Hi, we need one-handed pruning shears for the spring garden range. They're for ordinary home gardeners who cut back roses, shrubs and young fruit trees, and who won't pay much. So it's a cheap product, about 200,000 a year. They have to cut green stems up to 18 mm cleanly, without crushing the part that stays on the plant, and open by themselves after each cut. Closing them on nothing shouldn't take more than 15 N at the grips.

People are rough with these. A strong hand squeezes with 300 N, about 100 mm from the pivot, and nothing may bend or break. Some will also wrench the handles apart when they're already fully open, so allow for 150 N at the same place. Open, the grips mustn't be more than 115 mm apart, outside to outside, 90 mm below the pivot, or people can't reach round them. Closed, keep the shears under 230 mm long and 180 g so that they go in a jacket pocket.

In the pocket they must stay shut with the cutting edge covered. The thumb of the hand that holds them should lock and unlock them with 15 N at most, and the lock has to survive a 50 N shove. They'll get wet and sappy and live in a damp shed, though we can ask the owner to wipe and oil them. He should be able to take them apart for sharpening with a screwdriver and a spanner, and hang them on a 3 mm nail. How you make them and who supplies what is up to you.

---

## What the squeeze does to the jaws

The hand gives 300 N at 100 mm from the pivot, a moment of 30 Nm. On a stem 25 mm out that makes 300 × 100 / 25 = 1,200 N, and the pivot carries both forces, 1,500 N. Wrenching the open handles apart puts 150 × 100 = 15,000 Nmm on whatever limits the opening.

## Slicing past a hook

An anvil pruner presses one blade onto a flat bed. It forgives a loose pivot, but it squashes the stem on both sides of the cut, which the brief rules out. So a thin convex blade slides past a concave hook that holds the stem. The price is that the two faces must stay in contact, which shapes the whole pivot.

The opening is a compromise. At 25 degrees the gap at the hook's tip is about 15 mm, and an 18 mm stem doesn't enter. At 45 degrees the grips are about 120 mm apart, over the limit. At 35 degrees they are about 103 mm apart, and an 18 mm stem lies with its centre 38 mm from the pivot. A 10 mm stem lies 24 mm out, where the leverage is better.

## Two plates that are also the levers

Each jaw continues as a tang down into its handle, so the cutting force crosses no joint except the pivot. Cast handles with screwed-on jaws would add two castings and their fastenings. Bare plate handles would be cheapest, but 300 N over 80 mm of a 3 mm edge is 1.25 MPa on the palm. A 12 mm grip brings that to about 0.3 MPa.

The blade is 3 mm O1 tool steel, hardened to about 56 HRC, with a 22 degree bevel on its back only, so that its front stays flat against the hook. The bevel ends at the heel in a 1.5 mm radius, because bending is highest there and a sharp step would start a crack. The hook is 3.4 mm C45, hardened, with a square land 2 mm high along its hollow edge and a steep relief above it.

The handles are polypropylene, moulded round the tangs. The plastic doesn't bond to steel, so two notches in each tang key it.

## A pivot that can be set and stays set

A shoulder clamped hard against the blade would fix the play for good, and the faces would part as they wear. Instead the screw threads into the blade, and a thin nut locks it from behind. Screw, nut and blade move as one, so cutting doesn't work the nut loose. The thread is M8 × 0.75: about 2.5 mm of it engages in the blade, which is three turns, where the coarse pitch would give two.

The hook's 8.2 mm bore turns on an 8.13 mm journal along 3.1 mm. The pressure is 1,500 / (8.13 × 3.1) = 60 MPa, fair for a greased, slow bearing. A wave washer under the head, set 0.02 mm short of flat, presses the plates together with about 70 N.

## Opening by itself, and where it ends

A torsion spring round the pivot would need room between plates that must touch. A coil spring between the handles, 44 mm below the pivot, stays out of their way. It has 1 mm stainless wire, 14 mm outside, 11 active coils and a free length of 70 mm, so its rate is 70,000 × 1⁴ / (8 × 13³ × 11) = 0.36 N/mm. Closed to 19.5 mm it pushes with 18 N, which is 18 × 44 / 100 = 8 N at the hand. Open, at 45 mm, it still gives 9 N and stays in its pockets.

Opening ends when a pin in the hook meets a shoulder on the blade's hub. The contact slants, so its lever is 10.5 mm and the force 15,000 / 10.5 = 1,430 N. On the pin's 3.8 mm tail that is 126 MPa in shear.

Closing ends when two pegs inside the spring meet, 1.5 degrees past the latched position. They take 300 × 100 / 44 = 680 N on about 46 mm², or 15 MPa. A steel tongue of each tang stiffens its peg. The coils are then still about 5 mm from solid, and the grips below the spring stay some 9 mm apart, clear of the fingers.

## A lock for the thumb

A loop over the tails is cheap but needs the other hand. A small latch on the blade, just below the pivot, is within the thumb's reach. Its nose stands under the hook's heel. The heel presses on it with 18 × 44 / 13 = 61 N, directed at the latch's rivet, so the spring can't turn it open. With the handles squeezed a little to take the heel off the nose, a push on the soft cap swings the nose out by 21 degrees. A wave washer under the rivet's head holds the latch in either place by friction.

## Making 200,000 a year

- **Blade and hook:** blanked from coil, hardened, then ground on the working faces. This asks for one thickness and rounded corners. The hook's 3.9 mm pin hole and the blade's 3.1 mm rivet hole are small for the thickness and are drilled.
- **Handles:** injection moulded over the finished plates, with draft from one parting, a side core for each spring pocket, and pins that steady the tang and leave 2 mm holes.
- **Screw, stop pin and latch rivet:** cold headed and nickel plated; the screw's thread is rolled and its journal ground.
- **Latch:** stamped and bent in a progressive die, toughened and plated.
- **Thumb cap:** moulded in elastomer.
- **Spring:** coiled with closed ends.
- **Bought:** the M8 × 0.75 thin nut, the 8.4 × 15 × 0.25 wave washer and a DIN 137 M4 wave washer.

## Putting it together

Both plates are hardened and ground before the handles are moulded on. The stop pin is riveted into the hook. The hook goes on the greased blade; the screw and washer follow, are set, and the nut is locked. The latch comes after that, since its arm passes over the hook: washer, latch and cap go onto the rivet, whose end is rolled over behind the blade. The spring goes in last, with the handles open.

## Check against the brief

The model still lacks the changes called for below: the latch's lip and the heel's notch for it, and the shorter pegs.

- **18 mm stems:** they fit. At 38 mm out, a strong hand's 300 N becomes about 790 N, and an ordinary hand gives less; whether that cuts the toughest green wood, cleanly and without crushing the part that stays on the plant, is to be tested.
- **Opens by itself:** at full opening the spring gives 9 × 39 = 350 Nmm, against pivot drag estimated at 170. To be tested on samples.
- **Closing effort, 15 N:** met by estimate, 8 N from the spring and about 2 N of drag.
- **300 N squeeze:** journal and pegs hold by the sums above. The blade's heel is estimated at up to 1,060 MPa against a yield near 1,800, which relies on a smoothly blended radius, and the hook at up to 820 against about 1,400. When a cut snaps through, the pegs may see 30 MPa, not far below what polypropylene bears. All three are to be tested.
- **150 N apart:** the pin's tail carries 126 MPa in shear, which soft bolt steel bears. The tilting load on its riveted tail is to be tested. Handles that are let go and snap open hit the pin harder, with an estimated 2,600 N, and it catches only about 1.3 mm of the shoulder, so that is to be tested too.
- **Grip span, 115 mm:** met, about 103 mm, though small hands must stretch.
- **Length, 230 mm:** met, 201 mm.
- **Mass, 180 g:** estimated at 160 g, to be weighed.
- **Stays shut:** missed. The spring's force can't turn the latch, but only friction holds it against a knock on the cap in the pocket; to be tested. About 9 + 8 = 17 N there is enough to free it and bare the blade, so before release the nose needs a lip, and the heel a notch for it, to hold against the 50 N shove until the handles are squeezed, and the pegs must be shorter to let the squeeze lift the heel over the lip. The present 1.5 degrees lift the heel by only 13 × 0.026 = 0.34 mm, so the lip's height and the squeeze that clears it have to be worked out together. Whether this deeper squeeze still leaves the fingers their room and the blade's tip behind the hook is to be checked.
- **Edge covered:** not shown yet, and possible only as long as the latch holds. The play at nose, latch, rivet and pivot adds up to 0.05 + 0.1 + 0.05 + 0.035 = 0.24 mm, which at the tip becomes 0.24 × 52 / 13 = 1 mm. The hook's tip reaches 1.6 mm past the blade's rounded point, which leaves 0.6 mm for tolerances; a reach of 0.3 mm would leave 0.7 mm showing. At the nose those 0.6 mm are only 0.6 × 13 / 52 = 0.15 mm, so whether nose, heel, rivet and pivot can be placed that closely has to be worked out before release. The open mouth is still about 21 mm wide and takes an 18 mm stem.
- **Thumb force, 15 N:** estimated at 9 N while the handles are squeezed a little. Without that, the heel's friction adds about 61 × 0.15 × 16.6 / 18 = 8 N and the target is missed. Once the nose has its lip, the squeeze always comes first and the thumb is left with the 9 N. Both vary with friction and the washer, so to be tested.
- **50 N shove on the lock:** about 18 mm from the rivet, it presses the latch's corner onto the plastic handle with 50 × 18 / 9.6 = 94 N. Whether that leaves a dent is to be tested. With the lip, a locked latch takes the shove at its nose instead: 50 × 18 / 16.6 = 54 N, little for steel.
- **Damp:** only oil protects the ground steel, so it depends on the owner's care.
- **Taking apart:** the screw comes out with a 13 mm spanner and a screwdriver. The hook must then be tilted and slid out from under the latch's riveted arm; to be tested. The screw wants resetting as the faces wear, or a side load opens a gap at the tip.
- **Hanging:** met. An ordinary 3 mm nail has a head about 7 mm across, which passes the 8 mm hole; a 3.5 mm hole would take only the shank. The ear is large enough to keep about 2 mm of plastic round the hole, also toward the steel tang.
- **Cheap:** not costed. The cost of a pair at 200,000 a year has to be worked out, and the buyer asked what it may be.

design.py (build123d, millimetres) builds the pieces and their assembly, and ends with product, the parts list, where each made piece names the folder of its shop programs. Its other words: bodies: what moves as one, the first standing still; joins: how the copies of a body hold; joints: a tree, each at 0 in the pose drawn; after: joints that move first; holds_by: the pair that keeps a setting, or hand, or load; stops: copies that meet at the end of a range; springs: their two ends; order: each copy with the way it comes from, and how far; show: about six seconds of the product at work; stands: false if it is held, hung or bolted down; set: formed after fitting; yearly: how many are made in a year; spec: the ratings, loads, sizes and flows of such a product.

FILE: design.py
"""Bypass pruning shears, closed and latched.

The pieces are drawn about the pivot: y toward the tips, z toward the screw's head, the cutting plane at z = 0.
"""
from functools import cache
from math import cos, exp, radians, sin, tan

from build123d import *


def polar(radius, angle, centre=(0, 0)):
    return (centre[0] + radius * cos(radians(angle)), centre[1] + radius * sin(radians(angle)))


# Movement, in degrees from the latched position
OPEN = 35
SQUEEZE = 1.5
LATCH_SWING = 21

# Pivot: the hook turns on the screw, which is set in the blade's thread and locked there by the nut
BLADE_T, HOOK_T = 3, 3.4
BORE, JOURNAL_D, JOURNAL_L, CHAMFER = 8.2, 8.13, 3.4, 0.5  # the journal ends short of the blade, to leave room for setting
HEAD_D, HEAD_H, HEAD_RIM = 17.5, 4, 1.1
SLOT_W, SLOT_DEPTH, SLOT_TURN = 2.2, 2.2, 85
CROSS_D, CROSS_W, CROSS_CORE, CROSS_DEPTH = 7, 1.3, 4.4, 3.1  # straight-walled size 3 recess
THREAD_D, PITCH, SCREW_L, COUNTERSINK = 8, 0.75, 12, 8.8  # M8 x 0.75
THREAD_END, NECK_D = -JOURNAL_L - PITCH, THREAD_D - 0.65 * PITCH
WASHER_D, WASHER_BORE, WASHER_T, WASHER_GAP = 15, 8.4, 0.25, 0.27  # a wave washer under the head keeps the plates together; drawn flat
NUT_FLATS, NUT_H = 13, 4  # ISO 4035 thin nut

# Stop pin
PIN_RADIUS, PIN_ANGLE = 16.2, 145.5
PIN_AT = polar(PIN_RADIUS, PIN_ANGLE)
PIN_HEAD_D, PIN_HEAD_H = 4.5, 0.8
PIN_STOP_D, PIN_STOP_H, PIN_TAIL_D, PIN_HOLE = 6.4, 3, 3.8, 3.9
STOP_FACING = -40  # from the pin to the blade's shoulder, fully open
STOP_AT = polar(PIN_STOP_D / 2, STOP_FACING, polar(PIN_RADIUS, PIN_ANGLE + OPEN))

# Latch, drawn about its rivet with x along the arm
LATCH_AT, LATCH_TURN = (-5, -21.7), 13
LATCH_T, LATCH_HOLE = 1.5, 4.4
NOSE_RADIUS, NOSE_ANGLE, NOSE_PLAY = 16.6, 100, 0.05
NOSE = polar(NOSE_RADIUS, NOSE_ANGLE)
LATCH = [(3.4, 7.1, 2), (0.4, 8.4, 1.5), (*polar(2.4, NOSE_ANGLE - 90, NOSE), 1.2), (*polar(-2.3, NOSE_ANGLE - 90, NOSE), 1),
         (-9.7, 9.8, 8), (-11.6, 5.4, 2), (-4.3, -4.2, 5)]  # outlines are corners (x, y, radius)
ARM_Y, ARM_W, ARM_END = -2.2, 6, 21.1  # inside the cap
BARB, BARB_L = 0.4, 6  # each side of the arm's tip, biting into the cap
BEND_X, BEND_R, CRANK = 5.2, 2.3, 7.7  # the arm steps up over the hook's shank
RIVET_HEAD_D, RIVET_HEAD_H, RIVET_RIM = 9, 3, 0.7
RIVET_SHOULDER_D, RIVET_TAIL_D, RIVET_HOLE = 4.2, 3, 3.1
RIVET_BORE, RIVET_SET_D, RIVET_SET_H = 1.9, 4.6, 0.7  # a hollow end, rolled over with little force
WAVE_D, WAVE_BORE, WAVE_T, WAVE_GAP = 9, 4.3, 0.5, 0.8  # DIN 137 M4, drawn flat
CAP_MOUTH, CAP_WALL, CAP_R, CAP_LIP_R = 4.7, 1.5, 1.9, 0.7
CAP_T, CAP_GRIP = 4.3, 0.3  # the slot is that much tighter than the arm

# Spring
SPRING_D, WIRE, SPRING_X, SPRING_Y = 14, 1, 4.5, -44
SPRING_L, SPRING_FREE, COILS = 19.5, 70, 11
POCKET_D, PEG_ROOT_D, PEG_TIP_D, PEG_R = 14.6, 11.6, 11, 0.4  # the pegs are the closing stop
TONGUE_W, TONGUE_COVER = 5, 2.5  # a tongue of each tang stiffens its peg
CORE_W, CORE_T, CORE_Z, CORE_DEPTH = 7.8, 2.4, 2.2, 6  # a slot beside the tongue thins the wall behind the pocket's floor

# Blade and hook
BEVEL, BEVEL_STOCK = 22, 0.4  # on the blade's back; the edge is ground that far back from the blank's outline
BEVEL_LAND = -BEVEL_STOCK * tan(radians(BEVEL))  # less than none: the bevel runs out in the ground face
RUN_OUT_R = 1.5  # the bevel ends at the heel in a radius, where a sharp step would crack
RELIEF, RELIEF_LAND = 60, 2  # along the hook's hollow edge, whose land is shaved square
HOOK_ROUND = 0.3  # the die rounds the hook's front; its cutting side stays sharp
HEEL = polar(NOSE_RADIUS + NOSE_PLAY, NOSE_ANGLE + LATCH_TURN, LATCH_AT)
HEEL_SLOPE = NOSE_ANGLE + LATCH_TURN - 90  # square to the line to the rivet, so that the spring can't turn the latch


def tongue(side, root):
    """The corners of the tongue of the left (-1) or right (1) tang, whose edge lies at x = root."""
    tip, half = SPRING_X + side * TONGUE_COVER, side * TONGUE_W / 2
    return [(x, SPRING_Y + y, 1.8) for x, y in ((root, half), (tip, half), (tip, -half), (root, -half))]


BLADE_EDGE = [(-4.1, 54, 0.8), (-15.9, 33.5, 48), (-8.2, 4.1, 1.5)]  # it runs on past the crossing of the open jaws
BLADE_HUB = [(-12.2, 2.6, 2), (*polar(2, STOP_FACING + 90, STOP_AT), 1.5), (*polar(0.6, STOP_FACING - 90, STOP_AT), 0.8),
             (-12.6, -6.8, 3)]  # inside the stop pin's path, up to the shoulder that it meets
BLADE_TANG = [(-16.8, -23.8, 0.8), (-20, -38, 30), (-16.2, -63, 60), (-18.8, -99, 100), (-24.6, -120.5, 40), (-30.2, -131.3, 2), (-26, -134.3, 2),
              (-19.8, -125.2, 20), (-15.8, -115, 2), (-17, -112, 2), (-14.3, -110, 2), (-11.8, -101.5, 2), (-13.2, -98.5, 2), (-10.8, -96, 2),
              (-7.3, -62, 60), *tongue(-1, -7.3), (-7.3, -36, 2), (-4.1, -34.6, 2), (-4.1, -31, 2)]
BLADE = [*BLADE_EDGE, *BLADE_HUB, (-15.6, -16.8, 15), (-19.7, -22.8, 0.5), *BLADE_TANG, (14.2, -8, 12), (13, 3.8, 10), (2.3, 31.5, 150)]

HOOK_EDGE = [(12.6, 7.2, 6), (-4.4, 10.6, 9), (-12.6, 33, 35), (-0.6, 54.6, 1.2)]  # the tip covers the blade's point at the latch's full play
HOOK_HEEL = [(*polar(-1.6, HEEL_SLOPE, HEEL), 0.8), (*polar(2.1, HEEL_SLOPE, HEEL), 1.2), (-4.2, -12.8, 6), (0.8, -13.5, 4), (8, -20.3, 8)]
HOOK_TANG = [(12.2, -32.2, 2), (16, -35.8, 5), *tongue(1, 16), (14.4, -62, 60), (11.2, -91, 2), (12.8, -94, 2), (10.4, -96.5, 2),
             (8, -110, 2), (9.2, -113, 2), (6.8, -115.5, 2), (4, -128, 30), (2.8, -141, 1.8), (6.8, -142, 1.8), (10, -133.5, 30),
             (19.4, -97, 200), (24.6, -52, 100), (24.2, -34, 20), (21, -24, 0.8)]
HOOK = [*HOOK_EDGE, (-4.8, 55.6, 1.6), (-21.6, 31.5, 50), *HOOK_HEEL, *HOOK_TANG, (23, -23, 0.5)]

# Handles. Rows are control points of the rim at the parting (x, y) and of the crown (x, y), down the inner side and up the outer
GRIP_T, TAIL_T, TAIL_Y = 12, 9.6, -145  # about the middle of each tang
SEAT_T, SWELL_X, SWELL_Y = 17.3, 15, 7  # the crowns swell over the spring's pocket and fade within these distances
DRAFT, CREASE = 1, 78  # a flank turns through CREASE degrees from the rim to the crown
BLADE_GRIP = [(-3.5, -30.3, -4.3, -31.4), (-1.5, -31.3, -2.6, -32.4), (0.7, -33.7, -0.8, -34.3), (0.8, -38, -0.5, -38), (0.8, -45, -0.5, -43),
              (0.8, -50.5, -0.7, -46), (0.5, -53, -2.5, -47.5), (-3, -54, -7, -49.5), (-3.8, -57, -10, -54), (-4.2, -65, -10.3, -65),
              (-5.2, -78, -11.3, -78), (-8, -98, -14.3, -97), (-11.5, -113, -18, -111), (-15.5, -124.5, -22, -122), (-21.5, -134.5, -26, -130),
              (-28, -137.3, -28.8, -133.5), (-32.6, -137.7, -30.3, -134.9), (-34.3, -136, -31.3, -134.3), (-33.6, -134.3, -30.9, -133),
              (-31.5, -130.5, -29, -129.5), (-28.3, -123, -25.3, -122.5), (-25, -111, -21, -111), (-22, -97, -17.7, -97), (-21.3, -80, -16.8, -80),
              (-19, -65, -15.8, -65), (-20.7, -57.5, -17.2, -57.5), (-21.9, -52.5, -18.1, -52.5), (-22.6, -49, -18.6, -49), (-23.1, -46, -19, -46),
              (-23.7, -42, -19.4, -42), (-23.4, -33, -19.2, -34), (-20.3, -24.7, -18.1, -27), (-19, -23, -17.6, -25.7), (-17.5, -23.7, -17, -25.4)]
HOOK_GRIP = [(9.3, -32.6, 10.4, -33.6), (8.3, -33.3, 9.7, -34.3), (8.2, -35.5, 9.6, -36), (8.3, -43, 9.7, -42), (8.2, -50, 9.7, -46),
             (7.8, -52.7, 11, -47.5), (10.2, -53.3, 15, -50), (10.6, -57, 17, -56), (9.8, -68, 16.5, -68), (7.8, -88, 14.5, -88),
             (4, -107, 11, -107), (1, -122, 8.5, -122), (-0.7, -136, 5, -135), (-0.7, -143, 3, -141), (0, -145.2, 3, -143.1),
             (8.2, -145.6, 6, -143.5), (9, -143.3, 6.7, -141.5), (12.3, -135, 9.1, -134.5), (16.2, -122, 12.9, -122), (19.7, -107, 16.5, -107),
             (23.3, -88.5, 20.2, -88.5), (25.9, -68, 22.6, -68), (26.6, -56, 23.3, -56), (26.8, -50.5, 23.5, -50.5), (26.8, -46.5, 23.5, -46.5),
             (26.7, -42.5, 23.5, -42.5), (26.3, -35, 23.4, -37), (24.3, -24.7, 22.7, -27.5), (23.3, -23.3, 22.3, -26.2), (22, -24.2, 21.7, -26)]
EAR = [(6.7, -102, 0), (-1.8, -124, 20), (-13.1, -144, 6.2), (4, -144.9, 0), (13, -104, 0)]
EAR_BACK, EAR_T, EAR_R = -1.7, 4.9, 1.5
RIB_FROM, RIB_TO, RIB_R = (6, -110, 1.5), (-0.5, -129, 1.5), (1.8, 3)
HANG_AT, HANG_D = (-2.8, -138.3), 8  # lets the head of a 3 mm nail through
STEADY_D, BLADE_STEADY, HOOK_STEADY = 2, (-23.9, -123.6), (7.6, -132.1)  # left by the pins that steady the tangs in the mould


def outline(corners):
    """A face from corners (x, y, radius)."""
    with BuildSketch() as sketch:
        with BuildLine():
            FilletPolyline([c[:2] for c in corners], radius=[c[2] for c in corners], close=True)
        make_face()
    return sketch.sketch


def edge_path(corners, before, after):
    """The line of a cutting edge, run on past its first and last corner."""
    a, b, c, d = (Vector(p[:2]) for p in (*corners[:2], *corners[-2:]))
    points = [a + (a - b).normalized() * before, *(p[:2] for p in corners[1:-1]), d + (d - c).normalized() * after]
    return Wire(FilletPolyline(points, radius=[p[2] for p in corners[1:-1]]).edges())


BLADE_PATH = edge_path(BLADE_EDGE, 6, -1.6)
HOOK_PATH = edge_path(HOOK_EDGE, 3, 3)


def wheel(path, angle, land, depth, corner=0):
    """What grinding takes off left of the path, from the cutting plane to that depth (negative: toward the back).
    The wheel's corner leaves its radius at the path's end."""
    side = 1 if depth > 0 else -1
    slope = 1 / tan(radians(angle))
    with BuildPart() as ground:
        with BuildSketch(Plane(path @ 0, x_dir=Vector(0, 0, 1).cross(path % 0), z_dir=path % 0)):
            top = depth + side * 0.2
            Polygon((-2, side * (land - 2 / slope)), ((abs(top) - land) * slope, top), (-2, top), align=None)
        sweep(path=path)
        if corner:
            fillet(ground.faces().sort_by_distance(path @ 1)[0].edges().sort_by(SortBy.LENGTH)[-1], corner)
    return ground.part


def turned(corners):
    """A solid about z from the corners (r, z, radius) of its half section."""
    with BuildPart() as part:
        with BuildSketch(Plane.XZ):
            add(outline(corners))
        revolve()
    return part.part


def dome(d, rim, height):
    """A round head on z = 0."""
    radius = ((d / 2) ** 2 + (height - rim) ** 2) / (2 * (height - rim))
    with BuildPart() as head:
        with BuildSketch(Plane.XZ) as section:
            with BuildLine():
                Polyline((0, height), (0, 0), (d / 2, 0), (d / 2, rim))
                RadiusArc((d / 2, rim), (0, height), -radius)
            make_face()
            fillet(section.vertices().group_by(Axis.X)[-1], 0.3)
        revolve()
    return head.part


@cache
def make_blade():
    with BuildPart() as blade:
        with BuildSketch():
            add(outline(BLADE))
            with Locations(LATCH_AT):
                Circle(RIVET_HOLE / 2, mode=Mode.SUBTRACT)
        extrude(amount=-BLADE_T)
        CounterSinkHole(THREAD_D / 2, COUNTERSINK / 2, counter_sink_angle=90)
        add(wheel(BLADE_PATH, BEVEL, BEVEL_LAND, -BLADE_T, RUN_OUT_R), mode=Mode.SUBTRACT)
    return blade.part


@cache
def make_hook():
    with BuildPart() as hook:
        with BuildSketch():
            add(outline(HOOK))
            Circle(BORE / 2, mode=Mode.SUBTRACT)
            with Locations(PIN_AT):
                Circle(PIN_HOLE / 2, mode=Mode.SUBTRACT)
        extrude(amount=HOOK_T)
        fillet(hook.faces().sort_by(Axis.Z)[-1].outer_wire().edges(), HOOK_ROUND)
        add(wheel(HOOK_PATH, RELIEF, RELIEF_LAND, HOOK_T), mode=Mode.SUBTRACT)
    return hook.part


def crown_height(x, y, side, middle):
    """z of a handle's front (1) or back (-1) crown."""
    plain = middle + side * (GRIP_T + (TAIL_T - GRIP_T) * ((y - SPRING_Y) / (TAIL_Y - SPRING_Y)) ** 2) / 2
    swell = exp(((SPRING_L / 2) ** 2 - (x - SPRING_X) ** 2) / SWELL_X ** 2 - ((y - SPRING_Y) / SWELL_Y) ** 2)
    return plain + (side * SEAT_T / 2 - plain) * swell


def grip(rows, middle):
    """A handle's body: its flanks round over from the rim to a crown on each side, which is straight across."""
    half, crease, faces = len(rows) // 2, radians(CREASE), []
    knots = [0] * 3 + list(range(half - 1)) + [half - 2] * 3
    for side in (-1, 1):
        sections = []
        for step in range(5):
            inward, rise = (1 - cos(crease * step / 4)) / (1 - cos(crease)), sin(crease * step / 4) / sin(crease)
            points = [Vector(r[:2]) * (1 - inward) + Vector(r[2:]) * inward + Vector(0, 0, rise * crown_height(*r[2:], side, middle)) for r in rows]
            tail = (points[half - 1] + points[half]) / 2
            inner, outer = (BSpline([*way[:half], tail], knots, 3).edge() for way in (points, points[::-1]))
            sections.append(Wire([inner, outer, Edge.make_line(points[-1], points[0])]))
        faces += [*Shell.make_loft(sections).faces(), Face.make_surface_from_curves(inner, outer)]
    return Solid(Shell(faces))


def spring_seat(side):
    """The pocket, run out toward the other handle, and its peg, in the left (-1) or right (1) handle."""
    floor = Pos(SPRING_X + side * SPRING_L / 2, SPRING_Y) * Rot(0, -90 * side, 0)
    reach, half, lean = 3 * SPRING_L, SPRING_L / 2, side * SQUEEZE / 2
    pocket = turned([(0, 0, 0), (POCKET_D / 2, 0, 0.3), (POCKET_D / 2 + reach * tan(radians(DRAFT)), reach, 0), (0, reach, 0)])
    post = floor * turned([(0, 0, 0), (PEG_ROOT_D / 2 + PEG_R, 0, 0), (PEG_ROOT_D / 2, PEG_R / 2, PEG_R), (PEG_TIP_D / 2, half, 0), (0, half, 0)])
    tip = Plane(polar(SPRING_X, lean), z_dir=polar(side, lean))  # squeezed shut, the two tips meet flat
    with BuildPart() as core:
        with BuildSketch(Plane((SPRING_X, SPRING_Y, -side * CORE_Z), x_dir=(0, 1, 0), z_dir=(side, 0, 0))):
            SlotOverall(CORE_W, CORE_T)
        extrude(amount=half + CORE_DEPTH, taper=DRAFT / 2)
        fillet(core.edges().group_by(Axis(tip.origin, (side, 0, 0)))[-1], CORE_T / 4)
    with BuildPart() as peg:
        add(post)
        split(bisect_by=tip)
        fillet(peg.faces().sort_by(Axis(tip.origin, tip.z_dir))[0].edges(), PEG_R)
        add(core.part, mode=Mode.SUBTRACT)
    return floor * pocket + core.part, peg.part


def core_pins(at, d):
    """A drafted hole from each side, narrowest at the parting."""
    length = SEAT_T / 2
    pin = turned([(0, -length, 0), (d / 2 + length * tan(radians(DRAFT)), -length, 0), (d / 2, 0, 0),
                  (d / 2 + length * tan(radians(DRAFT)), length, 0), (0, length, 0)])
    return Pos(at) * pin


@cache
def blade_grip():
    """The blade handle, without tang and spring seat."""
    body, rooms = grip(BLADE_GRIP, -BLADE_T / 2), core_pins(BLADE_STEADY, STEADY_D)
    with BuildPart() as handle:
        add(body)
        add(rooms, mode=Mode.SUBTRACT)
    return handle.part


@cache
def hook_grip():
    """The hook handle with its ear and rib, without tang and spring seat."""
    body, rooms = grip(HOOK_GRIP, HOOK_T / 2), [core_pins(HOOK_STEADY, STEADY_D), core_pins(HANG_AT, HANG_D)]
    way = Vector(RIB_TO) - Vector(RIB_FROM)
    end = way.length + RIB_R[1]
    rib = turned([(0, 0, 0), (RIB_R[0], 0, 0), (RIB_R[1], end, RIB_R[1] - 0.6), (0, end, 0)])
    with BuildPart() as handle:
        with BuildSketch(Plane.XY.offset(EAR_BACK)):
            add(outline(EAR))
        extrude(amount=EAR_T)
        fillet(handle.edges().filter_by(Plane.XY), EAR_R)
        add(Plane(RIB_FROM, x_dir=way.cross(Vector(0, 0, -1)), z_dir=way) * rib)
        add(body)
        add(rooms, mode=Mode.SUBTRACT)
    return handle.part


def moulded_on(plate, body, side):
    pocket, peg = spring_seat(side)
    with BuildPart() as handle:
        add(body)
        add(pocket, mode=Mode.SUBTRACT)
        add(peg)
        add(plate, mode=Mode.SUBTRACT)
    return handle.part


def make_blade_handle():
    return moulded_on(make_blade(), blade_grip(), -1)


def make_hook_handle():
    return moulded_on(make_hook(), hook_grip(), 1)


def cross():
    """The outline of the screw's recess."""
    r, w, c = CROSS_D / 2, CROSS_W / 2, (CROSS_CORE - CROSS_W) / 2
    return [tuple(Vector(p).rotate(Axis.Z, a))[:2] for a in range(0, 360, 90) for p in ((r, -w), (r, w), (c, w), (w, c))]


def make_pivot_screw():
    head = dome(HEAD_D, HEAD_RIM, HEAD_H)
    shank = turned([(0, 0, 0), (JOURNAL_D / 2, 0, 0), (JOURNAL_D / 2, -JOURNAL_L, 0), (NECK_D / 2, -JOURNAL_L - CHAMFER / 2, 0),
                    (NECK_D / 2, THREAD_END, 0), (THREAD_D / 2, THREAD_END, 0), (THREAD_D / 2, CHAMFER - SCREW_L, 0),
                    (THREAD_D / 2 - CHAMFER, -SCREW_L, 0), (0, -SCREW_L, 0)])
    with BuildPart() as screw:
        add([head, shank])
        with BuildSketch(Plane.XY.offset(HEAD_H)):
            Polygon(*cross(), align=None)
        extrude(amount=-CROSS_DEPTH, mode=Mode.SUBTRACT)
        with Locations((0, 0, HEAD_H)):
            Box(HEAD_D, SLOT_W, 2 * SLOT_DEPTH, mode=Mode.SUBTRACT)
    return screw.part


def latch_plan(end):
    """The latch's outline with its arm ending at x = end."""
    edge, root = ARM_W / 2, end - BARB_L
    barb = [(root - BARB, edge, 0.3), (root, edge + BARB, 0.3), (end, edge - BARB, edge - 2 * BARB)]
    tip = [(x, ARM_Y - y, r) for x, y, r in barb] + [(x, ARM_Y + y, r) for x, y, r in reversed(barb)]
    return outline([*LATCH, (BEND_X / 2, ARM_Y - edge, 5), *tip, (BEND_X - 0.7, ARM_Y + edge, 0.8)])


def make_latch():
    leg, top, outer = BEND_X + BEND_R, CRANK + LATCH_T, BEND_R + LATCH_T
    side = outline([(-NOSE_RADIUS, 0, 0), (leg + LATCH_T, 0, outer), (leg + LATCH_T, CRANK, BEND_R), (ARM_END + 1, CRANK, 0),
                    (ARM_END + 1, top, 0), (leg, top, outer), (leg, LATCH_T, BEND_R), (-NOSE_RADIUS, LATCH_T, 0)])
    plan = latch_plan(ARM_END)
    with BuildPart() as latch:
        with BuildSketch():
            add(plan)
            Circle(LATCH_HOLE / 2, mode=Mode.SUBTRACT)
        extrude(amount=top)
        with BuildSketch(Plane.XZ):
            add(side)
        extrude(amount=2 * NOSE_RADIUS, both=True, mode=Mode.INTERSECT)
    return latch.part


def cap_slot():
    """The room for the latch's arm: open at the mouth, and underneath for the crank."""
    with BuildPart() as slot:
        with BuildSketch():
            SlotOverall(2 * ARM_END, ARM_W)
        extrude(amount=(LATCH_T - CAP_GRIP) / 2, both=True)
        with Locations((0, 0, -CAP_T / 2)):
            Box(2 * (BEND_X + 2 * BEND_R + LATCH_T), ARM_W, CAP_T)
    return slot.part

def make_thumb_cap():
    """About the latch arm's middle line; the mouth is slanted."""
    slot = cap_slot()
    with BuildPart() as cap:
        with BuildSketch():
            SlotOverall(2 * (ARM_END + CAP_WALL), ARM_W + 2 * CAP_WALL)
        extrude(amount=CAP_T / 2, both=True)
        fillet(cap.edges().filter_by(Plane.XY), CAP_R)
        split(bisect_by=Plane((CAP_MOUTH, 0, 0), z_dir=polar(1, -LATCH_TURN)))
        fillet(cap.faces().sort_by(Axis.X)[0].edges(), CAP_LIP_R)
        add(slot, mode=Mode.SUBTRACT)
    return cap.part

def make_latch_rivet(tail=None):
    """z = 0 is the blade's face. With a tail length: the blank before it is set."""
    under, end, r, bore = LATCH_T + WAVE_GAP, -BLADE_T - (tail or RIVET_SET_H), RIVET_TAIL_D / 2, RIVET_BORE / 2
    tip = [(r, end, 0.3), (bore, end, 0)] if tail else [(r, -BLADE_T, 0), (RIVET_SET_D / 2, -BLADE_T, 0), (RIVET_SET_D / 2, end, 0.5), (bore, end, 0.5)]
    shank = turned([(0, under, 0), (RIVET_SHOULDER_D / 2, under, 0), (RIVET_SHOULDER_D / 2, 0, 0), (r, 0, 0), *tip,
                    (bore, -BLADE_T, 0), (0, bore / 2 - BLADE_T, 0)])
    head = Pos(0, 0, under) * dome(RIVET_HEAD_D, RIVET_RIM, RIVET_HEAD_H)
    with BuildPart() as rivet:
        add([head, shank])
    return rivet.part


def make_stop_pin(tail=None):
    """z = 0 is the hook's ground face. With a tail length: the blank before it is set."""
    end, r = HOOK_T + (tail or PIN_HEAD_H), PIN_TAIL_D / 2
    tip = [(r, end, 0.3)] if tail else [(r, HOOK_T, 0), (PIN_HEAD_D / 2, HOOK_T, 0), (PIN_HEAD_D / 2, end, 0.3)]
    return turned([(0, -PIN_STOP_H, 0), (PIN_STOP_D / 2, -PIN_STOP_H, 0.4), (PIN_STOP_D / 2, 0, 0.2), (r, 0, 0), *tip, (0, end, 0)])


def ring(outside, bore, length):
    with BuildPart() as part:
        with BuildSketch():
            Circle(outside / 2)
            Circle(bore / 2, mode=Mode.SUBTRACT)
        extrude(amount=length)
    return part.part


def make_spring():
    return ring(SPRING_D, SPRING_D - 2 * WIRE, SPRING_L)


def make_washer():
    return ring(WASHER_D, WASHER_BORE, WASHER_T)


def make_wave_washer():
    return ring(WAVE_D, WAVE_BORE, WAVE_T)


def make_lock_nut():
    r, corner = NUT_FLATS / 2, NUT_FLATS / 2 / cos(radians(30))
    blank = turned([(THREAD_D / 2, 0, 0), (r, 0, 0), (corner + 0.1, 0.7, 0), (corner + 0.1, NUT_H - 0.7, 0), (r, NUT_H, 0), (THREAD_D / 2, NUT_H, 0)])
    with BuildPart() as nut:
        with BuildSketch():
            RegularPolygon(r, 6, major_radius=False)
        extrude(amount=NUT_H)
        add(blank, mode=Mode.INTERSECT)
    return nut.part


PIVOT_HEIGHT = 145.4
UPRIGHT = Pos(0, 0, PIVOT_HEIGHT) * Rot(90, 0, 0)
ON_LATCH = UPRIGHT * Pos(LATCH_AT) * Rot(0, 0, LATCH_TURN)


def point(x, y, z=0):
    return [x, -z, y + PIVOT_HEIGHT]


if __name__ == "__main__":
    assembly = Compound(children=[
        UPRIGHT * make_blade(),  # Blade-1
        UPRIGHT * make_blade_handle(),  # Blade handle-1
        UPRIGHT * make_hook(),  # Hook-1
        UPRIGHT * make_hook_handle(),  # Hook handle-1
        UPRIGHT * Pos(PIN_AT) * make_stop_pin(),  # Stop pin-1
        UPRIGHT * Pos(0, 0, HOOK_T + WASHER_GAP) * Rot(0, 0, SLOT_TURN) * make_pivot_screw(),  # Pivot screw-1
        UPRIGHT * Pos(0, 0, HOOK_T + (WASHER_GAP - WASHER_T) / 2) * make_washer(),  # Washer-1
        UPRIGHT * Pos(0, 0, -BLADE_T - NUT_H) * make_lock_nut(),  # Lock nut-1
        ON_LATCH * make_latch(),  # Latch-1
        ON_LATCH * Pos(0, ARM_Y, CRANK + LATCH_T / 2) * make_thumb_cap(),  # Thumb cap-1
        ON_LATCH * Pos(0, 0, LATCH_T + (WAVE_GAP - WAVE_T) / 2) * make_wave_washer(),  # Wave washer-1
        ON_LATCH * make_latch_rivet(),  # Latch rivet-1
        UPRIGHT * Pos(SPRING_X - SPRING_L / 2, SPRING_Y) * Rot(0, 90, 0) * make_spring(),  # Spring-1
    ])

FRONT, BACK, BELOW = [0, -1, 0], [0, 1, 0], [0, 0, -1]
ORANGE = "#f73c18 plastic"
product = {
    "name": "Bypass pruning shears",
    "yearly": 200000,
    "pieces": {
        "Blade": {"folder": "blade", "material": "tool steel O1", "finish": "#827d82 steel",
                  "threads": [{"male": False, "d": THREAD_D, "pitch": PITCH, "from": [0, 0, 0], "to": [0, 0, -BLADE_T]}]},
        "Hook": {"folder": "hook", "material": "steel C45", "finish": "#777370 steel"},
        "Blade handle": {"folder": "blade_handle", "material": "PP", "finish": ORANGE},
        "Hook handle": {"folder": "hook_handle", "material": "PP", "finish": ORANGE},
        "Stop pin": {"folder": "stop_pin", "material": "bolt steel 23MnB4", "finish": "nickel", "set": True},
        "Pivot screw": {"folder": "pivot_screw", "material": "bolt steel 23MnB4", "finish": "nickel",
                        "threads": [{"male": True, "d": THREAD_D, "pitch": PITCH, "from": [0, 0, -SCREW_L], "to": [0, 0, THREAD_END]}]},
        "Latch": {"folder": "latch", "material": "steel C45", "finish": "nickel"},
        "Latch rivet": {"folder": "latch_rivet", "material": "bolt steel 23MnB4", "finish": "nickel", "set": True},
        "Thumb cap": {"folder": "thumb_cap", "material": "TPE", "finish": "black rubber"},
        "Spring": {"folder": "spring", "material": "stainless steel 304", "finish": "stainless steel"},
        "Washer": {"bought": "wave washer 8.4 x 15 x 0.25, 3 waves 0.55 high, 70 N flat", "material": "spring steel", "finish": "blackened steel"},
        "Lock nut": {"bought": "ISO4035 M8x0.75"},
        "Wave washer": {"bought": "DIN137 M4"},
    },
    "bodies": {
        "blade": ["Blade-1", "Blade handle-1", "Latch rivet-1", "Wave washer-1", "Pivot screw-1", "Washer-1", "Lock nut-1"],
        "hook": ["Hook-1", "Hook handle-1", "Stop pin-1"],
        "latch": ["Latch-1", "Thumb cap-1"],
    },
    "joins": [
        ["Blade handle-1", "Blade-1", "overmould"],
        ["Hook handle-1", "Hook-1", "overmould"],
        ["Stop pin-1", "Hook-1", "stake"],
        ["Latch rivet-1", "Blade-1", "stake"],
        ["Thumb cap-1", "Latch-1", "press"],  # stretched over the arm's barbs
    ],
    "joints": [
        {"name": "jaws", "type": "hinge", "on": "blade", "moves": "hook", "at": point(0, 0), "axis": FRONT, "range": [-SQUEEZE, OPEN],
         "after": {"latch": LATCH_SWING}, "holds_by": ["Latch-1", "Hook-1"]},  # only opening waits for the latch
        {"name": "latch", "type": "hinge", "on": "blade", "moves": "latch", "at": point(*LATCH_AT), "axis": FRONT, "range": [0, LATCH_SWING],
         "holds_by": ["Wave washer-1", "Latch-1"]},
    ],
    "stops": [
        {"joint": "jaws", "at": OPEN, "between": ["Stop pin-1", "Blade-1"]},
        {"joint": "jaws", "at": -SQUEEZE, "between": ["Hook handle-1", "Blade handle-1"]},
        {"joint": "latch", "at": LATCH_SWING, "between": ["Latch-1", "Blade handle-1"]},
        {"joint": "latch", "at": 0, "between": ["Latch-1", "Hook-1"]},
    ],
    "springs": [{"copy": "Spring-1", "from": ["blade", point(SPRING_X - SPRING_L / 2, SPRING_Y)],
                 "to": ["hook", point(SPRING_X + SPRING_L / 2, SPRING_Y)]}],  # it bows in an arc as the handles open
    "order": [
        {"put": ["Blade-1"]},
        {"put": ["Blade handle-1"], "from": BELOW, "travel": 120},  # moulded round the tang, not pushed on
        {"group": "hook half", "steps": [
            {"put": ["Hook-1"]},
            {"put": ["Hook handle-1"], "from": BELOW, "travel": 120},  # moulded round the tang, not pushed on
            {"put": ["Stop pin-1"], "from": BACK, "travel": 10},
        ]},
        {"put": ["@hook half"], "from": FRONT, "travel": 25},
        {"put": ["Washer-1"], "from": FRONT, "travel": 15},
        {"put": ["Pivot screw-1"], "from": FRONT, "travel": 25},
        {"put": ["Lock nut-1"], "from": BACK, "travel": 15},
        {"group": "latch on its rivet", "steps": [
            {"put": ["Latch rivet-1"]},
            {"put": ["Wave washer-1"], "from": BACK, "travel": 15},
            {"put": ["Latch-1"], "from": BACK, "travel": 20},
            {"put": ["Thumb cap-1"], "from": [cos(radians(LATCH_TURN)), 0, sin(radians(LATCH_TURN))], "travel": 20},
        ]},
        {"put": ["@latch on its rivet"], "from": FRONT, "travel": 20},
        {"put": ["Spring-1"], "from": FRONT, "travel": 25},  # compressed and let onto the pegs with the handles open
    ],
    "show": [
        {"move": {"latch": LATCH_SWING}, "seconds": 0.8},
        {"move": {"jaws": OPEN}, "seconds": 1},
        {"move": {"jaws": 0}, "seconds": 1},
        {"move": {"jaws": OPEN}, "seconds": 1},
        {"move": {"jaws": 0}, "seconds": 1.2},
        {"move": {"latch": 0}, "seconds": 0.8},
    ],
    "stands": False,
    "spec": {"size": [None, None, 200], "loads": [
        {"on": "Hook handle-1", "newtons": 300, "way": [-1, 0, 0], "at": point(21, -100)},  # a hand's full squeeze
        {"joint": "jaws", "newtons": 150},  # the handles pulled apart, against the stop pin
        {"joint": "latch", "newtons": 50},  # a thumb's full push
    ]},
}
